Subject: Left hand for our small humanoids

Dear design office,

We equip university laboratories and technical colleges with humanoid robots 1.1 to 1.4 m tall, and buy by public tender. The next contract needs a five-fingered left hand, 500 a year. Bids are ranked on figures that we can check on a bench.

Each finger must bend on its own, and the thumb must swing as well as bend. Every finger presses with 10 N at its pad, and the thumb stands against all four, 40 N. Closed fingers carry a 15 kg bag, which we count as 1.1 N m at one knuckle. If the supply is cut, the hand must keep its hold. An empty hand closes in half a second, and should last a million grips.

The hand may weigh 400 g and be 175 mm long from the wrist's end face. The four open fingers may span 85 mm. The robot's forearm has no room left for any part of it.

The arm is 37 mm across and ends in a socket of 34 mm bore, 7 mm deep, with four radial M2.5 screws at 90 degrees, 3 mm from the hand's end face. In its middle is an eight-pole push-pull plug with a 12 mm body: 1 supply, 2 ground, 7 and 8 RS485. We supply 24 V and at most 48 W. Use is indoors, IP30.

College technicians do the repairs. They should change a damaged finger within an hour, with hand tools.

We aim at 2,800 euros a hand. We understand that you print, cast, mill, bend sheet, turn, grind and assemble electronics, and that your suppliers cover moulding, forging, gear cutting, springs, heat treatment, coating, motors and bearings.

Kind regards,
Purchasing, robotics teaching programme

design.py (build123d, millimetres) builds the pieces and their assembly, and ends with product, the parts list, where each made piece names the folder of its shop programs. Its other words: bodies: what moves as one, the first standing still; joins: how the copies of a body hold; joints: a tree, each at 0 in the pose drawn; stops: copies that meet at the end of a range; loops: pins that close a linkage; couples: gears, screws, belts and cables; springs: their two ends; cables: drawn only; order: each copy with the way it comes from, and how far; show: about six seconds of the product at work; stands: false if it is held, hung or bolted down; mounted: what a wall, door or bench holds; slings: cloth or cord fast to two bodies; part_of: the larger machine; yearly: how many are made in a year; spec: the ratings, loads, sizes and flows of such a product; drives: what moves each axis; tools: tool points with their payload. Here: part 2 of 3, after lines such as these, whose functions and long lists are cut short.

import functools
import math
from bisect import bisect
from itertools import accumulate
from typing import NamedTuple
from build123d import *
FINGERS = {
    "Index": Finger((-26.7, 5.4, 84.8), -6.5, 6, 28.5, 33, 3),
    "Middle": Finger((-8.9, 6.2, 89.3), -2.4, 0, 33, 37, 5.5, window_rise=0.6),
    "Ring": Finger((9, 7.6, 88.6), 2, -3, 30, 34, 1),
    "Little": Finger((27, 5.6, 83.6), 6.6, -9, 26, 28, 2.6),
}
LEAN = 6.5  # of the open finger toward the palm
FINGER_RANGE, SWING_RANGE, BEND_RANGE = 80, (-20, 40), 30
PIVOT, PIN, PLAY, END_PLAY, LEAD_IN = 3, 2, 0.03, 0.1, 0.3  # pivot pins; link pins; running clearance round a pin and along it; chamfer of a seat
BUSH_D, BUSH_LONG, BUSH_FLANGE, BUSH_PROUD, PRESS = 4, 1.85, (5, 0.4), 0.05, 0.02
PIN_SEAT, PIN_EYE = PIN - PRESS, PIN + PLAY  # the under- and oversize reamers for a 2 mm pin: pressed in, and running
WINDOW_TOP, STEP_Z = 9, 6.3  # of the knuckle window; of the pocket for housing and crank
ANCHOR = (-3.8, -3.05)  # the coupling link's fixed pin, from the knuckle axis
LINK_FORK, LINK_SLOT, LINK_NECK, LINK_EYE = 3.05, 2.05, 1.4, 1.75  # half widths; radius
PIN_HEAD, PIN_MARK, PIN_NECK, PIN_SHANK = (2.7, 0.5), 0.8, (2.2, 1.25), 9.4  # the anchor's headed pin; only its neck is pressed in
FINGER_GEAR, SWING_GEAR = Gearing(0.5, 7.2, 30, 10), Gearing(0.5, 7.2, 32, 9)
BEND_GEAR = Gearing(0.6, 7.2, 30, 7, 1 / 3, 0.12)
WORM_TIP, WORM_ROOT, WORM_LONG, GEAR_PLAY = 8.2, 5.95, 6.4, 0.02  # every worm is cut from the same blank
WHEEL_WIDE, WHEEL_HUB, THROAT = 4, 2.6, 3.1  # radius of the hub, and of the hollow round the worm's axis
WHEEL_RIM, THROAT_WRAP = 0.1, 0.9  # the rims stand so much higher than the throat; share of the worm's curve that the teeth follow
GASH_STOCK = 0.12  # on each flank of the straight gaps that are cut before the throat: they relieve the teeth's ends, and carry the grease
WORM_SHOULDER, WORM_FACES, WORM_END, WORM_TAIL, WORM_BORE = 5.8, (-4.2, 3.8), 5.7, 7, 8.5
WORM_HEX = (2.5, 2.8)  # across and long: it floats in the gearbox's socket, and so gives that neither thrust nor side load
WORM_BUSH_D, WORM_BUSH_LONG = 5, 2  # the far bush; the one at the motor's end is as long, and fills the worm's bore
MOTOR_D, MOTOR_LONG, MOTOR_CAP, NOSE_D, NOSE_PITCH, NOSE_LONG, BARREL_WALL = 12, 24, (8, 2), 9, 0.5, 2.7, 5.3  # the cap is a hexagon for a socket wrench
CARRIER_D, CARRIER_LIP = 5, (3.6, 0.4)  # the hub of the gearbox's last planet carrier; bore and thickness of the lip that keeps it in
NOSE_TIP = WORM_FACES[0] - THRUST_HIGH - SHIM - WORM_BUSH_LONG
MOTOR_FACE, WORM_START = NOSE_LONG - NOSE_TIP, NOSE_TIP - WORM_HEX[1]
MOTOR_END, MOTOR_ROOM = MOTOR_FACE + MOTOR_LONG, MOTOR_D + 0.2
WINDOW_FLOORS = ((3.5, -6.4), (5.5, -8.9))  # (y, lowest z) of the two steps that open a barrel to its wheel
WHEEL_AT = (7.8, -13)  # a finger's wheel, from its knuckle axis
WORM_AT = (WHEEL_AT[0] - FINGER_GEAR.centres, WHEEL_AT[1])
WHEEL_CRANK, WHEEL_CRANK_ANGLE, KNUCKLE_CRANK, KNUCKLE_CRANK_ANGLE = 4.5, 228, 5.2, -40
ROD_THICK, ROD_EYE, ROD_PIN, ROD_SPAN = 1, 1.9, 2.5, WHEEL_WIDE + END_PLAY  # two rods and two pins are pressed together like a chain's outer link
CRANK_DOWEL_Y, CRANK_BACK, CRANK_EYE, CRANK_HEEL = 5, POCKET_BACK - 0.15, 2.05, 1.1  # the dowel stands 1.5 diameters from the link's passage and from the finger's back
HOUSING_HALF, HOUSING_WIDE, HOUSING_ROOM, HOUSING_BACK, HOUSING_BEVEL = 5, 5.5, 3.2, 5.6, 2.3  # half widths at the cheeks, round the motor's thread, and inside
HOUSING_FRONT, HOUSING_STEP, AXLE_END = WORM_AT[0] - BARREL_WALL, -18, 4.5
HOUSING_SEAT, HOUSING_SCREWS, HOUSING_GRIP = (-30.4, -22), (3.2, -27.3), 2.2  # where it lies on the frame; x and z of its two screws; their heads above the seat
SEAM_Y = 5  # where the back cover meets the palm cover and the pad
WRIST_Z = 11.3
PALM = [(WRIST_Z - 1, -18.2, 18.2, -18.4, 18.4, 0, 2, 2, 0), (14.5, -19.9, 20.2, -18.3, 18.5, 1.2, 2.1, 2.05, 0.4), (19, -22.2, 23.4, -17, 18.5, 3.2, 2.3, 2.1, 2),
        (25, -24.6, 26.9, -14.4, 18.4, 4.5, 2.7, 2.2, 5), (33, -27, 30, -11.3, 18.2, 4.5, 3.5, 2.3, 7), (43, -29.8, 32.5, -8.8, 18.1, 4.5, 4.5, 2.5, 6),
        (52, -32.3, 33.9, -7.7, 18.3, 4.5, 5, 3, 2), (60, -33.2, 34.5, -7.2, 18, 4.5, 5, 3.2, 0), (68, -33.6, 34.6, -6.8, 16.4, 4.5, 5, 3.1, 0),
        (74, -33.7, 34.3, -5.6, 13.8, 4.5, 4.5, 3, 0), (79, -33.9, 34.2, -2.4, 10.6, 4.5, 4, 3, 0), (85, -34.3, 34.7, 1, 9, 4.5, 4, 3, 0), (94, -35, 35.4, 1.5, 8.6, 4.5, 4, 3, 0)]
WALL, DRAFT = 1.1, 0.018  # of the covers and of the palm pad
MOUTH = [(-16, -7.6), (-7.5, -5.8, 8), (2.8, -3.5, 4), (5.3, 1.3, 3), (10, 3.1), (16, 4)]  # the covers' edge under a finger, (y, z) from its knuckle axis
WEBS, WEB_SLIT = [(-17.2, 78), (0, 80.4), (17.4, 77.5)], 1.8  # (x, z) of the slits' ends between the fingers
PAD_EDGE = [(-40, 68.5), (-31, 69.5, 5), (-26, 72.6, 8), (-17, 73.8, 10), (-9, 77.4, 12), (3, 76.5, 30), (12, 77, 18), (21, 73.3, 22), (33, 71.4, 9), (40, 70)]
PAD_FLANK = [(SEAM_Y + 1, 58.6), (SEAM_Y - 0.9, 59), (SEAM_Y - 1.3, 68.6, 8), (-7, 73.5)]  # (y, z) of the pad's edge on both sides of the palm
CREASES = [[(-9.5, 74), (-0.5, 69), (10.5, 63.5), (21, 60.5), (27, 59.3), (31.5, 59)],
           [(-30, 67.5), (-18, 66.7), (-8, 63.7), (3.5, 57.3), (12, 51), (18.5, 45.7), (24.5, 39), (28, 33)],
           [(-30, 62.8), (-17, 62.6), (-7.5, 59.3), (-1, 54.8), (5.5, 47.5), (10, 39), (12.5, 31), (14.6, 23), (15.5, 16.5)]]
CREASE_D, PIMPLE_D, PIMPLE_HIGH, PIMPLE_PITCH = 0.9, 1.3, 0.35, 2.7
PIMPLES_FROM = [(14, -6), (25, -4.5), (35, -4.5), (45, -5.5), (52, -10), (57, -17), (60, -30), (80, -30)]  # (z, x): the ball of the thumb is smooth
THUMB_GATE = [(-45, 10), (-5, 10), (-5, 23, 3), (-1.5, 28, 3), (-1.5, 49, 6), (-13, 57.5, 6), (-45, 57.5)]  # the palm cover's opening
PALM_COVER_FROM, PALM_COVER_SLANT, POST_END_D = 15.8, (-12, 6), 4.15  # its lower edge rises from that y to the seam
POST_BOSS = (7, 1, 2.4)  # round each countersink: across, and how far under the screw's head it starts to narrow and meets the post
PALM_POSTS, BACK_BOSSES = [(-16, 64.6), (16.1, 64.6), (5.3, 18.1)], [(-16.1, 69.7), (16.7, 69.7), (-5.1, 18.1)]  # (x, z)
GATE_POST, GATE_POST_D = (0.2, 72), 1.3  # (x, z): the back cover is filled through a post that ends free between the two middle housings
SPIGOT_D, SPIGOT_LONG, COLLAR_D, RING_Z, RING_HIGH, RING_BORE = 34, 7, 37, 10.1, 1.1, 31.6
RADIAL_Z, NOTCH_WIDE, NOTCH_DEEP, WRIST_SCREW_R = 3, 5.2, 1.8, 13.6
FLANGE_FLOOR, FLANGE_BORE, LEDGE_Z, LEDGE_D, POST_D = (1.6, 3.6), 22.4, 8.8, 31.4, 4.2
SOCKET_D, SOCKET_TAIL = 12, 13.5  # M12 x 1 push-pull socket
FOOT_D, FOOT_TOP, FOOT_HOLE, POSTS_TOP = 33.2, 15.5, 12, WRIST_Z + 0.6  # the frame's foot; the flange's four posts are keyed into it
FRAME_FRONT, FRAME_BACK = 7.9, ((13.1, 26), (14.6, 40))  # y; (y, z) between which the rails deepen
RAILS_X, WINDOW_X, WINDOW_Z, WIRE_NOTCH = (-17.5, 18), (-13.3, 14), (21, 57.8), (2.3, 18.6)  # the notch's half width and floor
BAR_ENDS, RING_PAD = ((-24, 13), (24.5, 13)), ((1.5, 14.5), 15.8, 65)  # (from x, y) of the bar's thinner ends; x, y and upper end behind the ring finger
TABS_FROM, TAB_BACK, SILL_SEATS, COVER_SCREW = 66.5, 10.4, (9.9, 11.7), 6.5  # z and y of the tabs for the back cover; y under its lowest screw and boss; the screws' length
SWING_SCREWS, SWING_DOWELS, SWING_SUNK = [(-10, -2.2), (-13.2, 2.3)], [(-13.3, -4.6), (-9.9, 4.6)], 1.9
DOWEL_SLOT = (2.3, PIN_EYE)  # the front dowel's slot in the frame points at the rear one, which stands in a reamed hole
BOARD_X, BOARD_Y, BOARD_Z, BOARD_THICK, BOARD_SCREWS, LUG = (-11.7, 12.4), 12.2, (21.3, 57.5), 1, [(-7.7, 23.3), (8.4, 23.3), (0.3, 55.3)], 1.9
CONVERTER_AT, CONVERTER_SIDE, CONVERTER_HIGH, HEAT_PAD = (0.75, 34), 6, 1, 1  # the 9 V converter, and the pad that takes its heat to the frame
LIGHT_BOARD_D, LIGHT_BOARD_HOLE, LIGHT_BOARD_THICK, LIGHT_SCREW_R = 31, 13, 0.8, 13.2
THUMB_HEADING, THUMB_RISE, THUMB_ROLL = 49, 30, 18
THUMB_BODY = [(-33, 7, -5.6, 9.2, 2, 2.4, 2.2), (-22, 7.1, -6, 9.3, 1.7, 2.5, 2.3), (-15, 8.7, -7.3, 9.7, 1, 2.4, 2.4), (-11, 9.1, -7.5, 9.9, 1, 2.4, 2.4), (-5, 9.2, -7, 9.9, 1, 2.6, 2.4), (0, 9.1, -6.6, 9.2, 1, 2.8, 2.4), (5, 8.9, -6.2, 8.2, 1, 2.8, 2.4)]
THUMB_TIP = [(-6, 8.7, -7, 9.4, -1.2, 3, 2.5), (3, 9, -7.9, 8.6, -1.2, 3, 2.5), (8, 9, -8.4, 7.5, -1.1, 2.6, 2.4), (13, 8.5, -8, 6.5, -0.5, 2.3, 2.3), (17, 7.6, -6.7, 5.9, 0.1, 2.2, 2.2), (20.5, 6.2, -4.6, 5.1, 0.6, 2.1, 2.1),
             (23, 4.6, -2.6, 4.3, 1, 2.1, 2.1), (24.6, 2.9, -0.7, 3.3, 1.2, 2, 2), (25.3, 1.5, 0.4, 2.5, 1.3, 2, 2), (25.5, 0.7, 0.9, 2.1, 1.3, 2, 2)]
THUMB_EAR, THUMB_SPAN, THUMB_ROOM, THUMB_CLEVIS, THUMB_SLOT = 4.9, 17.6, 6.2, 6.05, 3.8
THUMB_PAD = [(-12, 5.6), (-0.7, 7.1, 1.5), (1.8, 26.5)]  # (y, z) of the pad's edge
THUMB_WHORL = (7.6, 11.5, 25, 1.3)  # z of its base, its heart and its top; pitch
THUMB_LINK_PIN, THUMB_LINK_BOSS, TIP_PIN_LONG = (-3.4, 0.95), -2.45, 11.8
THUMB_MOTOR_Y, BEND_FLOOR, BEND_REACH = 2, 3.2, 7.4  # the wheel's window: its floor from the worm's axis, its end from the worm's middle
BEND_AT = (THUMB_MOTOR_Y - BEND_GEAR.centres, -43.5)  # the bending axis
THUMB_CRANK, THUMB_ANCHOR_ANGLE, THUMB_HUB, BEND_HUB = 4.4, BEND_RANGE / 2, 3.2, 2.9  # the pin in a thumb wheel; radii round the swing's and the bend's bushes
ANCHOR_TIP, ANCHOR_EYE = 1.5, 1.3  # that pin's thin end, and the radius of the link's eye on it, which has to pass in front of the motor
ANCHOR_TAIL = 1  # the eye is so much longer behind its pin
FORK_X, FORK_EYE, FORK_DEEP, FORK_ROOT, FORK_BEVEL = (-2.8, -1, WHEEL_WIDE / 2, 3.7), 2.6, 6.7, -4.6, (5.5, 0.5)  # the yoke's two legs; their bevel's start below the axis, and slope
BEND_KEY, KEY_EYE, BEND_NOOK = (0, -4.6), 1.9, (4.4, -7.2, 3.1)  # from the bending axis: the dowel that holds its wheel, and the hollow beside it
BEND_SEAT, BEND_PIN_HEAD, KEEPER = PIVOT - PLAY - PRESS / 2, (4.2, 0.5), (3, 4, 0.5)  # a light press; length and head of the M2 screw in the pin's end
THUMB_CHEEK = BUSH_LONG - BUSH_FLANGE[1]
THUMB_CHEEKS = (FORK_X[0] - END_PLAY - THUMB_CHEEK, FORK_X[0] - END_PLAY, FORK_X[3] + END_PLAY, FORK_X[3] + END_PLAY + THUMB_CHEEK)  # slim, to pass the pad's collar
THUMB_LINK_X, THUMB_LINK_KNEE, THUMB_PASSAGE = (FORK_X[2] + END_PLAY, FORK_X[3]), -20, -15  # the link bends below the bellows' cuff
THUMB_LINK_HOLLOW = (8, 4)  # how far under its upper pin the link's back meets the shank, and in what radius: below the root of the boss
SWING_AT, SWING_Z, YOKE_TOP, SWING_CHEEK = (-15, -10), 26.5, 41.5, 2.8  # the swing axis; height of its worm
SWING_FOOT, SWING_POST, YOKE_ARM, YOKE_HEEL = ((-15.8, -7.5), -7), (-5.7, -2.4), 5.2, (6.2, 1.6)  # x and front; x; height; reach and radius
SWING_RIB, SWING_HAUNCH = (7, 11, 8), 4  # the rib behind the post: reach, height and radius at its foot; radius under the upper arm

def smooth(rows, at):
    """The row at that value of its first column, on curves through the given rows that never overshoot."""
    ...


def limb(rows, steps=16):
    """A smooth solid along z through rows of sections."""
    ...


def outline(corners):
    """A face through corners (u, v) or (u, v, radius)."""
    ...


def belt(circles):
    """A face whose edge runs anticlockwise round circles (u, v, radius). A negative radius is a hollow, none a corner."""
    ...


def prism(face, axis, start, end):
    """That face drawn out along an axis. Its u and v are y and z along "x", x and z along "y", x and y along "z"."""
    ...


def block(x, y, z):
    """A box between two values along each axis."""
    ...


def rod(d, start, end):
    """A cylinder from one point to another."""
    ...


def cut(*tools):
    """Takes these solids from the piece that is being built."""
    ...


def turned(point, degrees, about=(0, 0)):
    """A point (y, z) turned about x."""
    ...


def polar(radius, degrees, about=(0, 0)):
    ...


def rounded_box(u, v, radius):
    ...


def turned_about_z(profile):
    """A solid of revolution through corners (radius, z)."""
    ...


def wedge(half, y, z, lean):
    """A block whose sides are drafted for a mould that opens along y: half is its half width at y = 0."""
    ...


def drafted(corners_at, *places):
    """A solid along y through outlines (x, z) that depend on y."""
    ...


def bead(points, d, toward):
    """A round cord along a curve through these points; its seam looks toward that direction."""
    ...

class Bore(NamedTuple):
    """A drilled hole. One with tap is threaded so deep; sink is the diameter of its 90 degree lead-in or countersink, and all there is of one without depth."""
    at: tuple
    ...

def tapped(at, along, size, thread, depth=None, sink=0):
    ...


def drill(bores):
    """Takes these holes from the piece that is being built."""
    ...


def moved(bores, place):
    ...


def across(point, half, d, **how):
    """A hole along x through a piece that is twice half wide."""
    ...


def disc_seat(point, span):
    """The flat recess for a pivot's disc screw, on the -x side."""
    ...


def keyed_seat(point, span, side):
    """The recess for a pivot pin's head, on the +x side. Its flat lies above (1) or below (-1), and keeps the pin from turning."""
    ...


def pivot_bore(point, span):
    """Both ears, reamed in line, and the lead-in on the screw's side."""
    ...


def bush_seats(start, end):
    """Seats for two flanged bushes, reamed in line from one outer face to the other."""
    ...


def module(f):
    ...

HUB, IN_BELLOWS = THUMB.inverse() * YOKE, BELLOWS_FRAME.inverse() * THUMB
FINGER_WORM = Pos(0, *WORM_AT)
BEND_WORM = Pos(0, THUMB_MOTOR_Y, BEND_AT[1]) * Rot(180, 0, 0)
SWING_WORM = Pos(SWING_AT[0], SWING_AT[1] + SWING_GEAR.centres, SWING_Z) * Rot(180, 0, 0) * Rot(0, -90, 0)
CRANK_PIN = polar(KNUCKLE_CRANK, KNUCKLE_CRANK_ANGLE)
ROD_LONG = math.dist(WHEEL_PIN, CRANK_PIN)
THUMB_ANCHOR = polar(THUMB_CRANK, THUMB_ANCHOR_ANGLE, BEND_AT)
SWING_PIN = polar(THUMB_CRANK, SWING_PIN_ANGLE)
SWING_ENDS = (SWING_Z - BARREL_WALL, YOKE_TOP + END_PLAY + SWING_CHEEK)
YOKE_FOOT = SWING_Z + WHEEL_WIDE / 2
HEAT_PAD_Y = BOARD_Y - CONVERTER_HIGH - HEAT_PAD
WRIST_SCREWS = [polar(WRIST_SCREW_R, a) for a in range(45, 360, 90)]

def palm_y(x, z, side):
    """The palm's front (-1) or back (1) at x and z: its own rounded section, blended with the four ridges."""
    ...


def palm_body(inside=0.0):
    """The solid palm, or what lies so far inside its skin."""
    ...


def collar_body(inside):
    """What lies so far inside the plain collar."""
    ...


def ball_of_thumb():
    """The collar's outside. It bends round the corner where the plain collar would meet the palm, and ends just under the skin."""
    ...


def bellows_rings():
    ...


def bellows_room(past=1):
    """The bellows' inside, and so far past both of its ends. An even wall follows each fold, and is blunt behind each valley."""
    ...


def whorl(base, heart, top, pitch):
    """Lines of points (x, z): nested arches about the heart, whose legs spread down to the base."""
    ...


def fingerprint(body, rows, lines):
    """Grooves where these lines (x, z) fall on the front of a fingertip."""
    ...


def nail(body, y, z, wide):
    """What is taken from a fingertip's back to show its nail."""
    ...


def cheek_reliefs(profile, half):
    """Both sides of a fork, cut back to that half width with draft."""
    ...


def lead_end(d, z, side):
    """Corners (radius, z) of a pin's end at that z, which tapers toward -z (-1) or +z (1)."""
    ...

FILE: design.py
def headed_pin_profile():
    (head, high), (neck, long), d = PIN_HEAD, PIN_NECK, PIN - PLAY
    return [*lead_end(d, -PIN_SHANK, -1), (d / 2, -long), ((neck + PRESS) / 2, 0.2 - long), ((neck + PRESS) / 2, 0), (head / 2, 0), (head / 2, high)]


def make_headed_pin():
    high = PIN_HEAD[1]
    with BuildPart() as part:
        add(turned_about_z([(0, -PIN_SHANK), *headed_pin_profile(), (PIN_MARK / 2, high), (0, high - PIN_MARK / 2)]))
    return part.part


def pin(profile):
    """A solid pin through corners (radius, z) from its lower end to its upper."""
    with BuildPart() as part:
        add(turned_about_z([(0, profile[0][1]), *profile, (0, profile[-1][1])]))
    return part.part


def rod_pin_profile():
    """It turns in wheel or crank; a rod is pressed onto each end, up to the shoulder."""
    end, r = ROD_SPAN / 2 + ROD_THICK, (ROD_PIN - PLAY) / 2
    return [*lead_end(PIN, -end, -1), (PIN / 2, -ROD_SPAN / 2), (r, -ROD_SPAN / 2), (r, ROD_SPAN / 2), (PIN / 2, ROD_SPAN / 2), *lead_end(PIN, end, 1)]


def axle_profile():
    """Its thin end is pressed into the housing's far cheek, up to the shoulder."""
    d, seat = ROD_PIN - PLAY, PIN + PRESS
    return [*lead_end(seat, -AXLE_END, -1), (seat / 2, -HOUSING_ROOM), (d / 2, -HOUSING_ROOM), *lead_end(d, AXLE_END, 1)]


def anchor_pin_profile():
    """Against the thumb's x: the link turns on its thin end, and the rest is pressed into the wheel."""
    step = -WHEEL_WIDE / 2
    return [*lead_end(ANCHOR_TIP, -THUMB_LINK_X[1], -1), (ANCHOR_TIP / 2, step), (PIN / 2, step + 0.5), *lead_end(PIN, -step, 1)]


def yoke_pin_profile(long, head):
    """It is pressed into the yoke until its head, at z = 0, meets a bush."""
    (across_, high), d = head, PIVOT - PLAY
    return [*lead_end(d, -long, -1), (d / 2, 0), (across_ / 2, 0), (across_ / 2, high)]


def keeper_thread():
    return tapped((0, 0, -BEND_SPAN), (0, 0, 1), 2, KEEPER[0] + 0.7)


# ---------------------------------------------------------------- worm gearing

def worm_profile():
    """Corners (radius, z) of the turned worm before its thread is cut. It has a journal at each end."""
    (low, high), tip, shoulder, end, d = WORM_FACES, WORM_TIP / 2, WORM_SHOULDER / 2, WORM_LONG / 2, PIVOT - PLAY
    return [*lead_end(d, WORM_START, -1), (d / 2, low), (shoulder, low), (shoulder, -end), (tip, -end), (tip, end), (shoulder, end), (shoulder, high), (d / 2, high), *lead_end(d, WORM_END, 1)]


def gap_half_width(gear, r):
    return gear.lead / 4 + (GEAR_PLAY + gear.thicker) / 2 + (r - gear.worm_d / 2) * math.tan(math.radians(20))


def worm_blank():
    """Its hexagon takes the motor's torque."""
    flats, long = WORM_HEX
    with BuildPart() as part:
        add(turned_about_z([(0, WORM_START), *worm_profile(), (0, WORM_END)]))
        with BuildSketch(Plane.XY.offset(WORM_START)):
            Circle(PIVOT)
            RegularPolygon(flats / 2, 6, major_radius=False, mode=Mode.SUBTRACT)
        extrude(amount=long, mode=Mode.SUBTRACT)
    return part.part


def worm(gear):
    """Right-handed, 20 degree flanks. A gap faces +y at z = 0."""
    root, over, wide = WORM_ROOT / 2, WORM_TIP / 2 + 0.25, functools.partial(gap_half_width, gear)
    gap = Plane.XZ * outline([(root, -wide(root)), (over, -wide(over)), (over, wide(over)), (root, wide(root))])
    turn = Solid.sweep(gap, Wire([Edge.make_helix(gear.lead, gear.lead, gear.worm_d / 2)]), is_frenet=True).rotate(Axis.Z, 90)
    with BuildPart() as part:
        add(worm_blank())
        for k in range(-3, 3):
            cut(turn.translate((0, 0, k * gear.lead)))
    return part.part


def make_worm():
    return worm(FINGER_GEAR)


def make_bend_worm():
    return worm(BEND_GEAR)


def wrap(gear, z):
    """How far a wheel's flanks rise round the worm, at that distance from their middle. Their ends run out in the gash."""
    return min(THROAT_WRAP * (gear.worm_d / 2 - math.sqrt(gear.worm_d ** 2 / 4 - z ** 2)), GASH_STOCK / math.tan(math.radians(20)))


def gap_outline(gear, rise):
    """The involute gap on +x, with its flanks shifted outward by that much more."""
    m, pitch, shift = gear.module, gear.module * gear.teeth / 2, gear.shift * gear.module
    base, root, foot, over = pitch * math.cos(math.radians(20)), pitch + shift - 1.25 * m, pitch + 0.6 * shift - 0.75 * m, throat(gear)[0][0] + 0.15
    involute = lambda r: math.tan(a := math.acos(min(base / r, 1))) - a
    half = lambda r: (gear.lead / 2 + GEAR_PLAY - gear.thicker - 2 * (shift + rise) * math.tan(math.radians(20))) / (2 * pitch) - involute(pitch) + involute(r)
    at = lambda r, side: Vector(polar(r, math.degrees(side * half(r))))
    flanks = [Edge.make_three_point_arc(*(at(r, side) for r in (foot, (foot + over) / 2, over)[::-side])) for side in (-1, 1)]
    return Wire([Edge.make_three_point_arc(at(foot, 1), (root, 0), at(foot, -1)), flanks[0], Edge.make_line(at(over, -1), at(over, 1)), flanks[1]])


def throat(gear):
    """Corners (radius, z) of a wheel's edge: two rims, and the hollow between them that follows the worm's root."""
    side, floor = WHEEL_WIDE / 2, gear.centres - THROAT
    rim, edge = floor + WHEEL_RIM, math.sqrt(THROAT ** 2 - (THROAT - WHEEL_RIM) ** 2)
    return [(rim, -side), (rim, -edge), (floor, 0), (rim, edge), (rim, side)]


def sector_outline(gear):
    """The hub, and a fan on +x that ends in two gaps. The bending wheel's hub has a tail for its dowel."""
    half = 180 * gear.kept / gear.teeth
    corner = Vector(polar(gear.module * (gear.teeth / 2 + gear.shift - 1.25), half))
    u, v, _ = corner + (corner - Vector(polar(WHEEL_HUB, half + 68))) * 0.8
    tail = [(*on_wheel(BEND_KEY), KEY_EYE), (*on_wheel(BEND_NOOK), -BEND_NOOK[2])] if gear == BEND_GEAR else []
    return belt([(0, 0, WHEEL_HUB), *tail, (u, -v), (gear.module * gear.teeth, 0), (u, v)])


def on_wheel(point):
    """A point (y, z) from the bending axis, in its wheel's own frame."""
    return turned(point, -THUMB_ANCHOR_ANGLE)


def wheel_bores(*holes):
    return [Bore((x, y, WHEEL_WIDE / 2), (0, 0, -1), d, WHEEL_WIDE + 1.2, ream=True, sink=d + 2 * LEAD_IN) for x, y, d in holes]


def wheel_blank(gear):
    low, start, middle, end, high = throat(gear)
    with BuildPart() as part:
        with BuildSketch(Plane.XZ):
            with BuildLine():
                Polyline(end, high, (0, high[1]), (0, low[1]), low, start)
                ThreePointArc(start, middle, end)
            make_face()
        revolve(axis=Axis.Z)
        add(prism(sector_outline(gear), "z", -WHEEL_WIDE, WHEEL_WIDE), mode=Mode.INTERSECT)
        if gear == BEND_GEAR:  # one leg of the yoke's fork is let into its side
            cut(Rot(0, 0, -THUMB_ANCHOR_ANGLE) * block((-12, FORK_EYE + END_PLAY), (-12, 12), (-WHEEL_WIDE, FORK_X[1])))
    return part.part


def worm_wheel(gear, bores):
    """A throated sector: its teeth slant at the worm's lead angle and curve round it, so that they bear along a line."""
    twist = math.degrees(2 / ((gear.worm_d + 2 * gear.shift * gear.module) * gear.teeth))
    gap = Solid.make_loft([Pos(0, 0, z) * Rot(0, 0, twist * z) * gap_outline(gear, wrap(gear, z)) for z in (k * (WHEEL_WIDE / 6 + 0.01) for k in range(-3, 4))])
    with BuildPart() as part:
        add(wheel_blank(gear))
        cut(*(gap.rotate(Axis.Z, 360 * (k - gear.kept / 2) / gear.teeth) for k in range(gear.kept + 1)))
        drill(bores)
    return part.part


FINGER_WHEEL = FINGER_GEAR, wheel_bores((0, 0, ROD_PIN), (WHEEL_CRANK, 0, ROD_PIN))
SWING_WHEEL = SWING_GEAR, wheel_bores((0, 0, PIVOT), (THUMB_CRANK, 0, PIN_SEAT))
THUMB_WHEEL = BEND_GEAR, wheel_bores((0, 0, BEND_SEAT), (THUMB_CRANK, 0, PIN_SEAT), (*on_wheel(BEND_KEY), PIN_SEAT))


def make_finger_wheel():
    return worm_wheel(*FINGER_WHEEL)


def make_swing_wheel():
    return worm_wheel(*SWING_WHEEL)


def make_thumb_wheel():
    return worm_wheel(*THUMB_WHEEL)


def rod_outline():
    """Waisted, so that it clears the wheel's axle."""
    waist = ROD_EYE - 0.5 + 4
    return belt([(0, 0, ROD_EYE), *((x, -waist, -4) for x in (2.8, ROD_LONG - 2.8)), (ROD_LONG, 0, ROD_EYE), *((x, waist, -4) for x in (ROD_LONG - 2.8, 2.8))])


def rod_bores():
    return [Bore((x, 0, ROD_THICK), (0, 0, -1), PIN_SEAT, ROD_THICK + 1.2, ream=True) for x in (0, ROD_LONG)]


def make_push_rod():
    with BuildPart() as part:
        extrude(rod_outline(), ROD_THICK, dir=(0, 0, 1))
        drill(rod_bores())
    return part.part


def crank_bores():
    return [*(across(p, WHEEL_WIDE / 2, d, ream=True, sink=d + 2 * LEAD_IN) for p, d in (((0, 0), PIVOT), (turned(CRANK_PIN, -LEAN), ROD_PIN))),
            Bore((0, CRANK_DOWEL_Y, STEP_Z - 0.05), (0, 0, -1), PIN_SEAT, 3.6, ream=True, sink=PIN + 2 * LEAD_IN)]


def crank_blank():
    """It sits on the knuckle pin, and its dowel turns the inner segment. Its heel meets the housing when the finger is open."""
    stop, top = WORM_AT[0] + WINDOW_FLOORS[0][0], WORM_AT[1] + WORM_TAIL
    hollow, heel, eye = (turned(p, -LEAN) for p in ((stop - 3, top + 0.2), (stop + CRANK_HEEL, top - 0.8), CRANK_PIN))
    with BuildPart() as part:
        side = belt([(0, 0, 2.35), (*hollow, -3), (*heel, CRANK_HEEL), (*eye, CRANK_EYE), (CRANK_BACK, 2.4), (CRANK_BACK, STEP_Z - 0.05), (2.4, STEP_Z - 0.05)])
        add(prism(side, "x", -WHEEL_WIDE / 2, WHEEL_WIDE / 2))
    return part.part


def make_knuckle_crank():
    with BuildPart() as part:
        add(crank_blank())
        drill(crank_bores())
    return part.part


def worm_bores(place):
    """The motor's thread, the worm's room and the seats of its two bushes, reamed in line from the motor's side. The drill's point leads the far bush in."""
    face, up, floor = (0, 0, -MOTOR_FACE), (0, 0, 1), MOTOR_FACE + WORM_FACES[1] + PLAY + WORM_BUSH_LONG
    return moved([Bore(face, up, WORM_BORE, MOTOR_FACE + WORM_LONG / 2 + 0.4, ream=True, tap=NOSE_D, tap_depth=NOSE_LONG + 1.5 * NOSE_PITCH, pitch=NOSE_PITCH),
                  Bore(face, up, WORM_BUSH_D - 0.5, floor + 0.5, flat=True), Bore(face, up, WORM_BUSH_D, floor, ream=True, flat=True)], place)


def housing_bores():
    (x, z), (head, sunk), neck = HOUSING_SCREWS, PIN_HEAD, PIN_NECK[0]
    near, cheek = (-1, 0, 0), HOUSING_HALF - HOUSING_ROOM + 0.8
    return [*worm_bores(FINGER_WORM), *bush_seats((HOUSING_HALF, 0, 0), (-HOUSING_HALF, 0, 0)),
            Bore((HOUSING_HALF, *ANCHOR), near, head + 0.1, sunk, flat=True), Bore((HOUSING_HALF, *ANCHOR), near, neck, cheek, ream=True, sink=neck + 2 * sunk + 0.2),
            Bore((HOUSING_HALF, *WHEEL_AT), near, ROD_PIN, cheek, ream=True, sink=ROD_PIN + 2 * LEAD_IN), *(across(p, HOUSING_HALF, PIN, ream=True) for p in (WHEEL_AT, ANCHOR)),
            *(tapped((side * x, HOUSING_BACK, z), (0, -1, 0), 2, 5.4, 6.2) for side in (-1, 1))]


def housing_blank():
    """Two cheeks carry the knuckle, the link's anchor and the wheel; the barrel between them holds the worm, and a hollow tail lies behind the motor."""
    (y, z), (low, high), tail = WORM_AT, HOUSING_SEAT, WORM_AT[0] + 4
    top, face, rear = z + WORM_TAIL, z - MOTOR_FACE, WHEEL_AT[0] + 2.2
    with BuildPart() as part:
        side = outline([(-1.6, 7.3, 2.6), (HOUSING_FRONT, top - 0.9, 1), (HOUSING_FRONT, face), (tail, face), (tail, low), (HOUSING_BACK, low), (HOUSING_BACK, high + 1.5),
                        (rear, z - 1.5, 3), (rear, z + 1.6, 3), (HOUSING_BACK, z + 5.3, 3.1), (3.9, 1.2, 4)])
        add(prism(side, "x", -HOUSING_WIDE, HOUSING_WIDE))
        cut(rod(MOTOR_ROOM, (0, y, face), (0, y, low - 1)))
        for s in (-1, 1):
            flank = lambda corners: outline([(s * (HOUSING_HALF + x), v) for x, v in corners])
            cut(prism(flank([(0, HOUSING_STEP), (2, HOUSING_STEP), (2, 7), (-1.4, 7), (0, 4.6)]), "y", -12, 12))
            cut(prism(flank([(1, HOUSING_FRONT + HOUSING_BEVEL + 1), (1, HOUSING_FRONT - 1), (-HOUSING_BEVEL - 1, HOUSING_FRONT - 1)]), "z", face - 1, 10))
            cut(prism(flank([(1, rear - 5.2), (1, rear + 1), (-1.9, rear + 1)]), "z", low, 10))
        cut(block((-HOUSING_ROOM, HOUSING_ROOM), (-12, 12), (top, 10)))
        for floor, end in WINDOW_FLOORS:
            cut(prism(rounded_box((-HOUSING_ROOM, HOUSING_ROOM), (z + end, 10), 1.6), "y", y + floor, 12))
    return part.part


def make_finger_housing():
    with BuildPart() as part:
        add(housing_blank())
        drill(housing_bores())
    return part.part


# ---------------------------------------------------------------- thumb

def swing_bores():
    low, high = SWING_ENDS
    return [*worm_bores(SWING_WORM), *bush_seats((*SWING_AT, high), (*SWING_AT, low)), *(tapped((x, y, FOOT_TOP), (0, 0, 1), 2.5, 4.5, 5.3) for x, y in SWING_SCREWS),
            *(Bore((x, y, FOOT_TOP), (0, 0, 1), PIN_SEAT, 4.1, ream=True, sink=PIN + 2 * LEAD_IN) for x, y in SWING_DOWELS)]

def swing_housing_blank():
    """A barrel for the worm on a dowelled foot, and a C whose arms carry the swing shaft. A rib on the barrel backs the C's post."""
    (x, y), (low, high), ((left, right), toe), (inner, outer) = SWING_AT, SWING_ENDS, SWING_FOOT, SWING_POST
    worm_y, face, end, shelf = y + SWING_GEAR.centres, x + MOTOR_FACE, x - WORM_TAIL, SWING_Z - WHEEL_WIDE / 2 - END_PLAY
    front, clear, (floor, reach) = worm_y - BARREL_WALL, worm_y - MOTOR_ROOM / 2, WINDOW_FLOORS[0]
    roof, back, ceiling, (rib_reach, rib_high, rib_foot) = SWING_Z + BARREL_WALL, worm_y + BARREL_WALL, high - SWING_CHEEK, SWING_RIB
    arm = belt([(x, y, THUMB_HUB), (outer - 1, y + 1.5, 1), (outer, clear), (inner - 0.6, clear)])
    with BuildPart() as part:
        barrel = outline([(end, low + 3), (end + 3, low), (face, low), (face, SWING_Z + BARREL_WALL), (end, SWING_Z + BARREL_WALL)])
        add([prism(barrel, "y", front, worm_y + BARREL_WALL), block((left, right), (toe, worm_y + BARREL_WALL), (FOOT_TOP, low + 1))])
        add([prism(arm, "z", low, high), block((x - THUMB_HUB, face), (y, worm_y), (low, shelf)), block((inner, face), (y, worm_y), (low, SWING_Z + BARREL_WALL))])
        add(prism(outline([(clear, SWING_Z), (back, SWING_Z), (back, roof), (clear + rib_reach, roof, rib_foot), (clear, roof + rib_high)]), "x", inner, face))
        cut(prism(outline([(x - 8, shelf), (inner, shelf, 1.3), (inner, ceiling, SWING_HAUNCH), (x - 8, ceiling)]), "y", y - 8, front))
        cut(prism(rounded_box((end - 2, x - reach + 0.5), (shelf, SWING_Z + WHEEL_WIDE / 2 + 0.4), 1.3), "y", y, worm_y - floor))
    return part.part


def make_swing_housing():
    with BuildPart() as part:
        add(swing_housing_blank())
        drill(swing_bores())
    return part.part


def yoke_bores():
    """The two pivots are reamed under size where their pins are pressed in; the fork's two legs are reamed in line."""
    up, mouth, key = (0, 0, 1), PIVOT + 2 * LEAD_IN, (BEND_AT[0] + BEND_KEY[0], BEND_AT[1] + BEND_KEY[1])
    hub = [Bore((0, 0, YOKE_FOOT), up, PIVOT, YOKE_TOP - YOKE_FOOT - 3, ream=True, sink=mouth), Bore((0, 0, YOKE_FOOT), up, PIVOT - PLAY - PRESS, YOKE_TOP - YOKE_FOOT + 1.2, ream=True),
           Bore((*SWING_PIN, YOKE_FOOT), up, PIN_SEAT, YOKE_ARM + 1.2, ream=True, sink=PIN + 2 * LEAD_IN)]
    return [*moved(hub, HUB), *(Bore((FORK_X[3], *p), (-1, 0, 0), d, FORK_X[3] - FORK_X[0] + 1.2, ream=True, sink=d + 2 * LEAD_IN) for p, d in ((BEND_AT, BEND_SEAT), (key, PIN)))]


def yoke_blank():
    """In the thumb's frame: a slanted hub on the swing shaft, and a fork that holds the bend pin on both sides of its fixed wheel.
    With the thumb open, the heel of the hub's arm meets the swing housing, and the fork's heel meets the thumb's body."""
    (y, z), (reach, r), (outer, left, right, near), (below, slope) = BEND_AT, YOKE_HEEL, FORK_X, FORK_BEVEL
    open_at = 180 - math.degrees(math.asin((SWING_GEAR.centres - BARREL_WALL - r) / reach))
    heel, shoulder = polar(reach, open_at - SWING_RANGE[0] - THUMB_HEADING - 180), z - WORM_TAIL - 0.4
    with BuildPart() as part:
        side = belt([(y, z, FORK_EYE), (y, z + BEND_KEY[1], FORK_EYE), (y + 0.3, z - 9.9), (y + 6.5, z - 14.5), (y + 7.7, z - 11.1), (THUMB_MOTOR_Y - BEND_FLOOR - 1.2, z - 6.1, 1.2), (y + 4.2, z - 3.2, -1.6)])
        add(prism(side, "x", FORK_ROOT, near))
        front = [(outer, z + 5), (outer, shoulder), (FORK_ROOT - 1, shoulder), (FORK_ROOT - 1, z - 15.5), (near - 10 * slope, z - below - 10), (near + slope, z - below + 1), (near + slope, z + 5)]
        add(prism(outline(front), "y", -20, 5), mode=Mode.INTERSECT)
        cut(block((left, right), (-20, 5), (z - FORK_DEEP, z + 5)))
        add(HUB * prism(belt([(0, 0, 2.9), (-1, -3.2, 1.9), (1.6, -3.6, 1.7)]), "z", YOKE_FOOT, YOKE_TOP))
        add(HUB * prism(belt([(0, 0, 2.9), (*SWING_PIN, 1.75), (*heel, r)]), "z", YOKE_FOOT, YOKE_FOOT + YOKE_ARM))
    return part.part


def make_thumb_yoke():
    with BuildPart() as part:
        add(yoke_blank())
        drill(yoke_bores())
    return part.part


def thumb_body_bores():
    far, near = THUMB_CHEEKS[0], THUMB_CHEEKS[3]
    return [Bore((0, THUMB_MOTOR_Y, 5), (0, 0, -1), MOTOR_ROOM, 5 - BEND_AT[1] - MOTOR_FACE, flat=True), *worm_bores(BEND_WORM), disc_seat((0, 0), THUMB_SPAN),
            *pivot_bore((0, 0), THUMB_SPAN), Bore((near, *BEND_AT), (-1, 0, 0), BUSH_D, near - far + 1.2, ream=True, sink=BUSH_D + 0.4),
            Bore((far, *BEND_AT), (1, 0, 0), BUSH_D, 0, sink=BUSH_D + 0.4), Bore((far, *THUMB_ANCHOR), (1, 0, 0), PIN + 0.2, THUMB_CHEEK + 0.6)]


def thumb_body_blank():
    """It holds the bending motor, whose worm climbs round the yoke's wheel."""
    (y, z), (far, left, right, near) = BEND_AT, THUMB_CHEEKS
    belly, floor, tail, neck = THUMB_MOTOR_Y + BARREL_WALL, THUMB_MOTOR_Y - BEND_FLOOR, z - WORM_TAIL, THUMB_BODY[0][0] + 0.5
    with BuildPart() as part:
        add(limb(THUMB_BODY, 10))
        add(prism(belt([(-12, -40), (12, -40), (12, 2), (5, 1.7), (0, 0, THUMB_EAR), (-5.6, -4.6), (-7, -5.6), (-8.6, -11.5), (-12, -11.5)]), "x", -12, 12), mode=Mode.INTERSECT)
        for side in (-1, 1):
            add(Pos(side * (THUMB_ROOM + 0.15), 0, 0) * Rot(0, side * 90, 0) * turned_about_z([(0, 0), (4.3, 0), (4.3, 1.4), (3.7, 3), (0, 3)]))
        gearbox = prism(belt([(y, z, BEND_HUB), (y + 4.9, z - 6.2, -3), (floor - 0.4, tail), (belly, tail), (belly, neck), (y + 6.2, neck)]), "x", -near, near)
        add(gearbox & prism(outline([(far, -15), (near + 1, -15), (near + 1, 2.8), (2.6, belly), (-2.6, belly), (-near - 1, 2.8), (-near - 1, floor + 1), (far, floor - 2)]), "z", -60, 0))
        # Room between the cheeks, the wheel's window, and the way for link and lead
        (deep, _), (shallow, _) = WINDOW_FLOORS
        cut(block((left, right), (-15, THUMB_MOTOR_Y - shallow), (tail - 1, -13.5)), prism(rounded_box((left + 0.01, right - 0.01), (tail - 3, z + BEND_REACH), 1.6), "y", y, floor))
        cut(prism(rounded_box((left + 0.01, right - 0.01), (z + MOTOR_FACE - 0.01, -13.5), 1.6), "y", -15, THUMB_MOTOR_Y - deep), prism(rounded_box((-4.8, 4.8), (-6.5, 0), 1.6), "z", THUMB_PASSAGE, 0))
        cut(prism(rounded_box((-THUMB_ROOM, THUMB_ROOM), (-12, 5.9), 1.6), "z", -5.2, 7), keyed_seat((0, 0), THUMB_SPAN, -1))
    return part.part


def make_thumb_body():
    with BuildPart() as part:
        add(thumb_body_blank())
        drill(thumb_body_bores())
    return part.part


def thumb_link_bores():
    return [Bore((x, *p), (1, 0, 0), d + PLAY, THUMB_LINK_X[1] - x + 1.2, ream=True, sink=d + 0.4) for p, x, d in ((THUMB_ANCHOR, THUMB_LINK_X[0], ANCHOR_TIP), (THUMB_LINK_PIN, THUMB_LINK_BOSS, PIN))]


def thumb_link_blank():
    """Anchored behind the bending axis, it pulls the tip round as the thumb bends. Its shank passes in front of the motor."""
    (y0, z0), (y1, z1), back = THUMB_ANCHOR, THUMB_LINK_PIN, THUMB_MOTOR_Y - MOTOR_D / 2
    drop, radius = THUMB_LINK_HOLLOW
    with BuildPart() as part:
        side = belt([(y0, z0, ANCHOR_EYE), (y0, z0 - ANCHOR_TAIL, ANCHOR_EYE), (y0 + 4.2, z0 + 4, -3), (back - 1, THUMB_LINK_KNEE + 2, 1), (back + radius, z1 - drop, -radius), (y1, z1, LINK_EYE), (back + 0.9, z1 - 8, 3), (back - 6, THUMB_LINK_KNEE, -4)])
        add(prism(side, "x", THUMB_LINK_BOSS, THUMB_LINK_X[1]))
        cut(prism(outline([(-6, z0 - 5), (THUMB_LINK_X[0], z0 - 5), (THUMB_LINK_X[0], z1 - 4.5, 1.6), (-6, z1 - 4.5)]), "y", -10, 5))
    return part.part


def make_thumb_link():
    with BuildPart() as part:
        add(thumb_link_blank())
        drill(thumb_link_bores())
    return part.part


@functools.cache
def thumb_tip_body():
    return limb(THUMB_TIP, 22)


def thumb_plug():
    """The pocket in the thumb's tip, which the pad fills."""
    side = outline([(-12, 7.7), (5, 8, 0.8), (3, 19, 0.8), (-12, 19.8)])
    return prism(side, "x", -7, 7) & drafted(lambda y: [(-5.8 + 0.05 * y, 7), (5.8 - 0.05 * y, 7), (3.4 - 0.05 * y, 21), (-3.4 + 0.05 * y, 21)], -13, 8)


def thumb_pad_zone():
    return prism(outline([*THUMB_PAD, (-12, THUMB_PAD[-1][1])]), "x", -12, 12).fuse(thumb_plug())


def thumb_tip_bores():
    return [across(p, THUMB_CLEVIS, d, ream=True, sink=d + 2 * LEAD_IN) for p, d in (((0, 0), PIVOT), (THUMB_LINK_PIN, PIN_SEAT))]


def thumb_tip_blank():
    body, gap = thumb_tip_body(), THUMB_EAR + 0.35
    with BuildPart() as part:
        add(body)
        cut(thumb_pad_zone(), *nail(body, 2.2, (12.5, 23.6), 9.4).solids())
        fork = belt([(0, 0, 4.4), (4.4, 2.2), (12, 2.4), (12, 7), (-12, 7), (-12, 3), (-5.6, 3), (*THUMB_LINK_PIN, 2.1)])
        cut(block((-12, 12), (-11, 11), (-10, 6.9)) - prism(fork, "x", -13, 13))
        cut(*cheek_reliefs(outline([(-12, gap + 0.15), (gap, gap, gap - 0.1), (gap, -9), (-12, -9)]), THUMB_CLEVIS).solids())
        cut(prism(outline([(-12, -9), (4.7, -9), (4.7, 4.4, 1), (-12, 4.7)]), "x", -5, 5) & wedge(THUMB_SLOT + 0.06, (-13, 10), (-10, 10), -0.012))
    return part.part


def make_thumb_tip():
    with BuildPart() as part:
        add(thumb_tip_blank())
        drill(thumb_tip_bores())
    return part.part


def thumb_grooves():
    return fingerprint(thumb_tip_body(), THUMB_TIP, whorl(*THUMB_WHORL))


def make_thumb_pad():
    with BuildPart() as part:
        add(thumb_tip_body())
        add(thumb_pad_zone(), mode=Mode.INTERSECT)
        cut(*thumb_grooves())
    return part.part


def make_bellows():
    with BuildPart() as part:
        add(Solid.make_loft(bellows_rings(), ruled=True))
        cut(bellows_room())
    return part.part


# ---------------------------------------------------------------- covers and palm pad

def mouths():
    """What is cut from the covers under and between the fingers."""
    edges = [-45, *(x for x, _ in WEBS), 45]
    side = outline([*MOUTH, (16, 20), (-16, 20)])
    tools = [(module(f) * prism(side, "x", -20, 20)) & block((a, b), (-20, 30), (60, 100)) for f, a, b in zip(FINGERS.values(), edges, edges[1:])]
    for x, z in WEBS:
        def slit(y):
            half = WEB_SLIT / 2 - DRAFT * (y - SEAM_Y)
            low = z + WEB_SLIT / 2 - half
            return [(x - half, low, half - 0.1), (x + half, low, half - 0.1), (x + half + 1, 100), (x - half - 1, 100)]
        tools.append(drafted(slit, -20, 25))
    return tools


def webs(side, less=0.0):
    """Floors that close the gaps between the housings, in the palm cover (-1) or the back cover (1)."""
    def web(x, z, y):
        more = side * DRAFT * (y - SEAM_Y) - less
        return [(x - 2.6 - more, z - 1.2 - more), (x + 2.6 + more, z - 1.2 - more), (x + 2.6 + more, 100), (x - 2.6 - more, 100)]
    return [drafted(functools.partial(web, x, z), -20, 25) for x, z in WEBS]


def pad_field():
    """All that lies under the palm pad's edge."""
    field = prism(outline([*PAD_EDGE[::-1], (-40, WRIST_Z), (40, WRIST_Z)]), "y", -40, SEAM_Y)
    flank = outline([*PAD_FLANK, (-7, 80), (9, 80), (9, 58)])
    return field.cut(prism(flank, "x", 27, 41), prism(flank, "x", -41, -27))


def post(x, z, start, end, d):
    """A drafted boss along y, d across at its free end."""
    return Solid.make_cone(d / 2, d / 2 + 0.012 * abs(end - start), abs(end - start), Plane((x, start, z), z_dir=(0, end - start, 0)))


def cover_seats(z):
    """y of the head of the back cover's screw at that height, and of the frame's back there."""
    return (FRAME_FRONT, TAB_BACK) if z > TABS_FROM else SILL_SEATS


def post_seat(x, z):
    """y of a palm screw's countersunk head, just under the pad."""
    return round(palm_y(x, z, -1) + WALL + 0.8, 1)


def palm_post(x, z, less=0.0):
    """A drafted post of the palm cover. Its root swells into a boss, so that a full wall runs round the screw's countersink."""
    (d, start, end), seat, r = POST_BOSS, post_seat(x, z), (POST_END_D - less) / 2
    long, boss = FRAME_FRONT - seat, (d - less) / 2
    return Plane((x, seat, z), z_dir=(0, 1, 0)) * turned_about_z([(0, -4), (boss + 0.1, -4), (boss, start), (r + 0.012 * (long - end), end), (r, long), (0, long)])


def make_back_cover():
    with BuildPart() as part:
        add(palm_body())
        add(block((-40, 40), (SEAM_Y, 30), (WRIST_Z, 93.5)), mode=Mode.INTERSECT)
        cut(palm_body(WALL).cut(*webs(1), post(*GATE_POST, SEAM_Y, 22, GATE_POST_D), *(post(x, z, cover_seats(z)[1], 22, 4.2) for x, z in BACK_BOSSES)))
        cut(*(post(x, z, cover_seats(z)[0] + COVER_SCREW + 0.5, FRAME_FRONT, 1.7) for x, z in BACK_BOSSES))
        for tool in mouths():
            cut(tool)
    return part.part


def palm_room(more=0.0):
    """The palm cover's inside, with a pocket for each finger's housing and for the index finger's motor."""
    front, half = HOUSING_FRONT - 0.15 - more, HOUSING_HALF + 0.15 + more
    side = [(half - HOUSING_BEVEL, front), (half + 0.5, front + HOUSING_BEVEL + 0.5), (half + 0.9, -3)]
    pocket = prism(outline(side + [(-x, y) for x, y in reversed(side)]), "z", WORM_AT[1] - MOTOR_FACE - 0.3, -3)
    motor = FINGER_WORM * rod(MOTOR_D + 0.3 + 2 * more, (0, 0, 0.3 - MOTOR_FACE), (0, 0, -MOTOR_FACE - 9))
    return palm_body(2 * WALL - more).fuse(*(module(f) * pocket for f in FINGERS.values()), module(FINGERS["Index"]) * motor).cut(*webs(-1, more))


def make_palm_cover():
    heel, rise = PALM_COVER_SLANT
    edge = [(-30, PALM_COVER_FROM + 0.3), (heel, PALM_COVER_FROM)]
    over_edge = prism(outline([*edge, (SEAM_Y + 5, PALM_COVER_FROM), (SEAM_Y + 5, 93.5), (-30, 93.5)]), "x", -40, 40)
    with BuildPart() as part:
        add(palm_body())
        add(prism(outline([*edge, (SEAM_Y, PALM_COVER_FROM + rise), (SEAM_Y, 93.5), (-30, 93.5)]), "x", -40, 40), mode=Mode.INTERSECT)
        cut(pad_field() - palm_body(WALL))
        cut(palm_room())
        add([palm_post(x, z) & palm_body(1.5 * WALL) & over_edge for x, z in PALM_POSTS])
        cut(drafted(lambda y: [(x + DRAFT * y, z + DRAFT * y * (z > 40), *r) for x, z, *r in THUMB_GATE], -30, 10))
        for tool in mouths():
            cut(tool)
        for x, z in PALM_POSTS:
            cut(Plane((x, post_seat(x, z), z), z_dir=(0, 1, 0)) * turned_about_z([(0, -5), (2.4, -5), (2.25, 0), (1.3, 0.95), (1.1, 25), (0, 25)]))
        x, z = PALM_POSTS[-1]  # the heel screw's recess is open to the cover's edge
        cut(drafted(lambda y: [(x + side * (2.3 - DRAFT * y), v) for side, v in ((-1, WRIST_Z), (1, WRIST_Z), (1, z), (-1, z))], -25, post_seat(x, z) + 0.4))
    return part.part


def curve(points, count):
    """Points at even steps on a spline through these."""
    line = Edge.make_spline([Vector(p) for p in points])
    return [tuple(line @ (k / count))[:2] for k in range(count + 1)]


def pimples():
    """(x, z) of the grip pimples: staggered rows that keep clear of the creases and the edges."""
    lines = [curve(line, 60) for line in CREASES]
    edge = [(x, z) for x, z, *_ in PAD_EDGE]
    spots = []
    for row in range(26):
        z = 15.5 + row * PIMPLE_PITCH * 0.9
        for column in range(-12, 13):
            x = (column + row % 2 / 2) * PIMPLE_PITCH
            if smooth(PIMPLES_FROM, z)[1] < x < smooth(PALM, z)[2] - 3.2 and z < smooth(edge, x)[1] - 2.2 and all(math.dist((x, z), p) > 1.35 for line in lines for p in line):
                spots.append((x, z))
    return spots


def on_palm(x, z, under):
    """A frame so far under the palm's skin, whose x points inward."""
    p, a, b = (Vector(x + dx, palm_y(x + dx, z + dz, -1), z + dz) for dx, dz in ((0, 0), (0.1, 0), (0, 0.1)))
    inward = (b - p).cross(a - p).normalized()
    return Plane(p + inward * under, x_dir=inward, z_dir=b - p)


def pimple(x, z):
    """A pimple on the palm, or on the ball of the thumb where that stands higher."""
    under = PIMPLE_D / 2 - PIMPLE_HIGH
    hits = [(p, n) for p, n in ball_of_thumb().find_intersection_points(Axis((x, -40, z), (0, 1, 0))) if p.Y < palm_y(x, z, -1)] if x < 4 else []
    return Solid.make_sphere(PIMPLE_D / 2, Plane(hits[0][0] - hits[0][1] * under, x_dir=-hits[0][1], z_dir=hits[0][1].cross(Vector(1, 0, 0))) if hits else on_palm(x, z, under))


@functools.cache
def pad_outside():
    """The solid under the pad's face, with its pimples and its raised creases."""
    on_skin, on_ball = [], []
    for x, z in pimples():
        grip = pimple(x, z)
        (on_ball if grip.center().Y < palm_y(x, z, -1) else on_skin).append(grip)
    with BuildPart() as part:
        add(palm_body())
        add(on_skin)
        add(ball_of_thumb().fuse(*on_ball))
        add([bead([on_palm(x, z, 0.1).origin for x, z in curve(line, 14)], CREASE_D, (0, 1, 0)) for line in CREASES])
        add(pad_field(), mode=Mode.INTERSECT)
    return part.part


def make_palm_pad():
    with BuildPart() as part:
        add(pad_outside())
        cut(palm_body(WALL))
        cut(collar_body(WALL))
    return part.part


# ---------------------------------------------------------------- frame and wrist

def frame_bores():
    (x, z), up, ahead, back = HOUSING_SCREWS, (0, 0, 1), (0, -1, 0), (0, 1, 0)
    bores = [b for f in FINGERS.values() for b in moved([Bore((side * x, HOUSING_BACK + HOUSING_GRIP + 1.2, z), ahead, 2.2, 4.2, sink=6.88) for side in (-1, 1)], module(f))]
    bores += [tapped((x, FRAME_FRONT, z), back, 2, 7.6, 8.4) for x, z in PALM_POSTS]
    bores += [Bore((x, cover_seats(z)[1], z), ahead, 2.4, cover_seats(z)[1] - FRAME_FRONT + 0.5) for x, z in BACK_BOSSES]
    bores += [Bore((x, y, z), along, d, abs(seat - y), flat=True) for x, z in BACK_BOSSES if z < TABS_FROM
              for y, along, d, seat in zip((FRAME_FRONT, FRAME_BACK[0][0]), (back, ahead), (4.3, 4.5), SILL_SEATS)]
    bores += [tapped((x, BOARD_Y, z), ahead, 1.6, 5.1, 5.8) for x, z in BOARD_SCREWS]
    bores += [tapped((x, y, POSTS_TOP), up, 2.5, 4.7, 5.4) for x, y in WRIST_SCREWS]
    bores += [b for x, y in SWING_SCREWS for b in (Bore((x, y, WRIST_Z), up, 5, SWING_SUNK, flat=True), Bore((x, y, WRIST_Z), up, 2.7, 5))]
    return [*bores, Bore((*SWING_DOWELS[1], WRIST_Z), up, PIN, 5.4, ream=True)]


def housing_seat(f):
    """The channel in the frame's bar that locates a finger's housing. The outer two are open toward the bar's ends."""
    sides = [side * (HOUSING_WIDE + (3 if side * f.knuckle[0] > RAILS_X[1] else PLAY)) for side in (-1, 1)]
    return module(f) * prism(rounded_box(sides, (HOUSING_SEAT[0] - 7, -10), 3.1), "y", -5, HOUSING_BACK)


def window_corners():
    (left, right), (low, high) = WINDOW_X, WINDOW_Z
    return [(left + 3, low), (right - 3, low), (right, low + 6), (right, high), (left, high), (left, low + 6)]


def heat_tongue():
    """It rises from the sill beside the wires' notch and ends under the converter."""
    (x, z), half, sill, notch, (lug, _) = CONVERTER_AT, CONVERTER_SIDE / 2, WINDOW_Z[0], -WIRE_NOTCH[0], BOARD_SCREWS[0]
    return outline([(lug - 1, sill - 0.5), (notch, sill - 0.5), (notch, sill + 2.5, 2), (x + half, z - half - 1, 2), (x + half, z + half, 0.5), (x - half, z + half, 0.5), (x - half, z - half, 2), (lug - 1, sill + 3.5)])


def frame_blank():
    """One piece from wrist to knuckles: a round foot, a sill, and two deep rails that run on between the housings and carry their bar."""
    (left, right), (shallow, deep), (pad, top, pad_end), (notch, floor) = RAILS_X, FRAME_BACK, RING_PAD, WIRE_NOTCH
    (x0, low), (x1, _), (x2, high) = BOARD_SCREWS
    lugs = [((x0 - 6.5, x0 + LUG), (low - 4, low + LUG)), ((x1 - LUG, x1 + 6.5), (low - 4, low + LUG)), ((x2 - LUG, x2 + LUG), (high - LUG, high + 5))]
    with BuildPart() as part:
        edge = [(left + 4.9, FOOT_TOP), (right - 5, FOOT_TOP), (right - 1.3, 20.5), (right, 24), (right, 49, 6), (24.5, 52.6), (30.1, 53.2, 3), (30.7, 60.9, 1), (19.2, 62.3, 1.6), (19.2, 72, 2), (13.6, 72, 2),
                (13.6, 66.3, 1.6), (2.6, 66.7), (-2.4, 67.3), (-13.3, 67, 1.6), (-13.3, 72, 2), (-18.8, 72, 2), (-18.8, 63.4, 1.6), (-30.2, 62.2, 1), (-29.5, 54.8, 3), (-24, 53.8), (left, 49.5, 6), (left, 27.5), (left + 2.1, 21)]
        add(prism(outline(edge), "y", FRAME_FRONT, top))
        cut(prism(outline([(shallow[0], 0), shallow, deep, (deep[0], TABS_FROM), (TAB_BACK, TABS_FROM), (TAB_BACK, 80), (20, 80), (20, 0)]), "x", -40, 40) - block(pad, (0, top), (WINDOW_Z[1], pad_end)))
        for (x, y), end in zip(BAR_ENDS, (-40, 40)):
            cut(block(sorted((x, end)), (y, 20), (45, 80)))
        cut(prism(outline([(*corner, 1.6) for corner in window_corners()]), "y", 0, 20), prism(rounded_box((-notch, notch), (floor, 30), 1.6), "y", 0, 20))
        add([prism(rounded_box(*lug, LUG - 0.1), "y", FRAME_FRONT, BOARD_Y) for lug in lugs])
        add(prism(heat_tongue(), "y", FRAME_FRONT, HEAT_PAD_Y))
        cut(*(housing_seat(f) for f in FINGERS.values()))
        add(rod(FOOT_D, (0, 0, WRIST_Z), (0, 0, FOOT_TOP)) - rod(FOOT_HOLE, (0, 0, 0), (0, 0, 20)))
        for a in range(45, 360, 90):
            cut(Rot(0, 0, a) * prism(rounded_box((FLANGE_BORE / 2 - 0.1, 20), (-POST_D / 2 - PLAY, POST_D / 2 + PLAY), 1.1), "z", 0, POSTS_TOP))
        front, rear = (Vector(x, y, WRIST_Z) for x, y in SWING_DOWELS)
        with BuildSketch(Plane(front, x_dir=rear - front, z_dir=(0, 0, 1))):
            SlotOverall(*DOWEL_SLOT)
        extrude(amount=FOOT_TOP - WRIST_Z, mode=Mode.SUBTRACT)
    return part.part


def make_palm_frame():
    with BuildPart() as part:
        add(frame_blank())
        drill(frame_bores())
    return part.part


def flange_profile(ledge=LEDGE_Z):
    """Corners (radius, z) of the round flange, with the light board's ledge at that height."""
    floor, roof = FLANGE_FLOOR
    spigot, collar = SPIGOT_D / 2, COLLAR_D / 2
    return [(SOCKET_D / 2 + 0.1, floor), (8, floor), (8, 0), (spigot - 0.3, 0), (spigot, 0.3), (spigot, SPIGOT_LONG), (collar - 0.2, SPIGOT_LONG), (collar, SPIGOT_LONG + 0.2), (collar, RING_Z),
            (LEDGE_D / 2, RING_Z), (LEDGE_D / 2, ledge), (FLANGE_BORE / 2, ledge), (FLANGE_BORE / 2, roof), (SOCKET_D / 2 + 0.1, roof)]


def flange_bores():
    radial = [tapped((*polar(SPIGOT_D / 2, a), RADIAL_Z), (*polar(-1, a), 0), 2.5, 4, 5) for a in range(0, 360, 90)]  # for the arm's socket, 4 x M2.5
    return [*radial, *(Bore((x, y, POSTS_TOP), (0, 0, -1), 2.7, POSTS_TOP) for x, y in WRIST_SCREWS), *(tapped((0, side * LIGHT_SCREW_R, LEDGE_Z), (0, 0, -1), 1.6, 2.8, 3.5) for side in (-1, 1))]

def flange_blank():
    with BuildPart() as part:
        add(turned_about_z(flange_profile()))
        for a in range(45, 360, 90):
            add(Rot(0, 0, a) * (prism(rounded_box((FLANGE_BORE / 2 + 0.1, 20), (-POST_D / 2, POST_D / 2), 1), "z", LEDGE_Z, POSTS_TOP) & rod(LEDGE_D, (0, 0, 0), (0, 0, 20))))
            cut(Rot(0, 0, a) * prism(rounded_box((WRIST_SCREW_R - NOTCH_WIDE / 2, 25), (-NOTCH_WIDE / 2, NOTCH_WIDE / 2), NOTCH_WIDE / 2 - 0.1), "z", -1, NOTCH_DEEP))
    return part.part


def make_wrist_flange():
    with BuildPart() as part:
        add(flange_blank())
        drill(flange_bores())
    return part.part


def make_light_ring():
    with BuildPart() as part:
        with BuildSketch():
            Circle(COLLAR_D / 2)
            Circle(RING_BORE / 2, mode=Mode.SUBTRACT)
        extrude(amount=RING_HIGH)
    return part.part


def driver_outline():
    (x0, x1), (z0, z1) = BOARD_X, BOARD_Z
    return [(x0 + 2, z0), (x1 - 2, z0), (x1, z0 + 4), (x1, z1 - 0.8), (x1 - 0.8, z1), (x0 + 0.8, z1), (x0, z1 - 0.8), (x0, z0 + 4)]


def make_driver_board():
    """Its y is the hand's z. Its top looks toward the palm, and its sockets toward the back cover."""
    with BuildPart() as part:
        extrude(outline(driver_outline()), BOARD_THICK, dir=(0, 0, 1))
        cut(*(rod(1.8, (x, z, -1), (x, z, 2)) for x, z in BOARD_SCREWS))
    return part.part


def light_board_outline():
    disc = Face(Wire.make_circle(LIGHT_BOARD_D / 2), [Wire.make_circle(LIGHT_BOARD_HOLE / 2)])
    return disc.cut(*(Rot(0, 0, a) * rounded_box((FLANGE_BORE / 2 - 0.3, 20), (-POST_D / 2 - 0.3, POST_D / 2 + 0.3), 1) for a in range(45, 360, 90))).face()


def make_light_board():
    with BuildPart() as part:
        extrude(light_board_outline(), LIGHT_BOARD_THICK, dir=(0, 0, 1))
        cut(*(rod(1.8, (0, side * LIGHT_SCREW_R, -1), (0, side * LIGHT_SCREW_R, 2)) for side in (-1, 1)))
    return part.part


# ---------------------------------------------------------------- bought parts

def make_gear_motor():
    """In the worm's frame. A socket wrench on the cap screws the nose in until the gearbox's face is tight on the housing."""
    r, face, hub, (flats, cap), (mouth, lip) = MOTOR_D / 2, -MOTOR_FACE, CARRIER_D / 2 + PLAY, MOTOR_CAP, CARRIER_LIP
    with BuildPart() as part:
        add(turned_about_z([(0, cap - MOTOR_END), (r - 0.3, cap - MOTOR_END), (r, cap + 0.3 - MOTOR_END), (r, face), (NOSE_D / 2, face), (NOSE_D / 2, NOSE_TIP - 0.3),
                            (NOSE_D / 2 - 0.3, NOSE_TIP), (mouth / 2, NOSE_TIP), (mouth / 2, NOSE_TIP - lip), (hub, NOSE_TIP - lip), (hub, face - 1), (0, face - 1)]))
        with BuildSketch(Plane.XY.offset(-MOTOR_END)):
            RegularPolygon(flats / 2, 6, major_radius=False)
        extrude(amount=cap)
    return part.part


def make_motor_shaft():
    """The hub of the last planet carrier, with a socket for the worm. The gearbox has no output bearings: the worm's two bushes centre it."""
    top = NOSE_TIP - CARRIER_LIP[1] - END_PLAY
    with BuildPart() as part:
        add(rod(CARRIER_D, (0, 0, END_PLAY - MOTOR_FACE - 1), (0, 0, top)))
        with BuildSketch(Plane.XY.offset(top)):
            RegularPolygon((WORM_HEX[0] + PLAY) / 2, 6, major_radius=False)
        extrude(amount=WORM_START - 0.3 - top, mode=Mode.SUBTRACT)
    return part.part
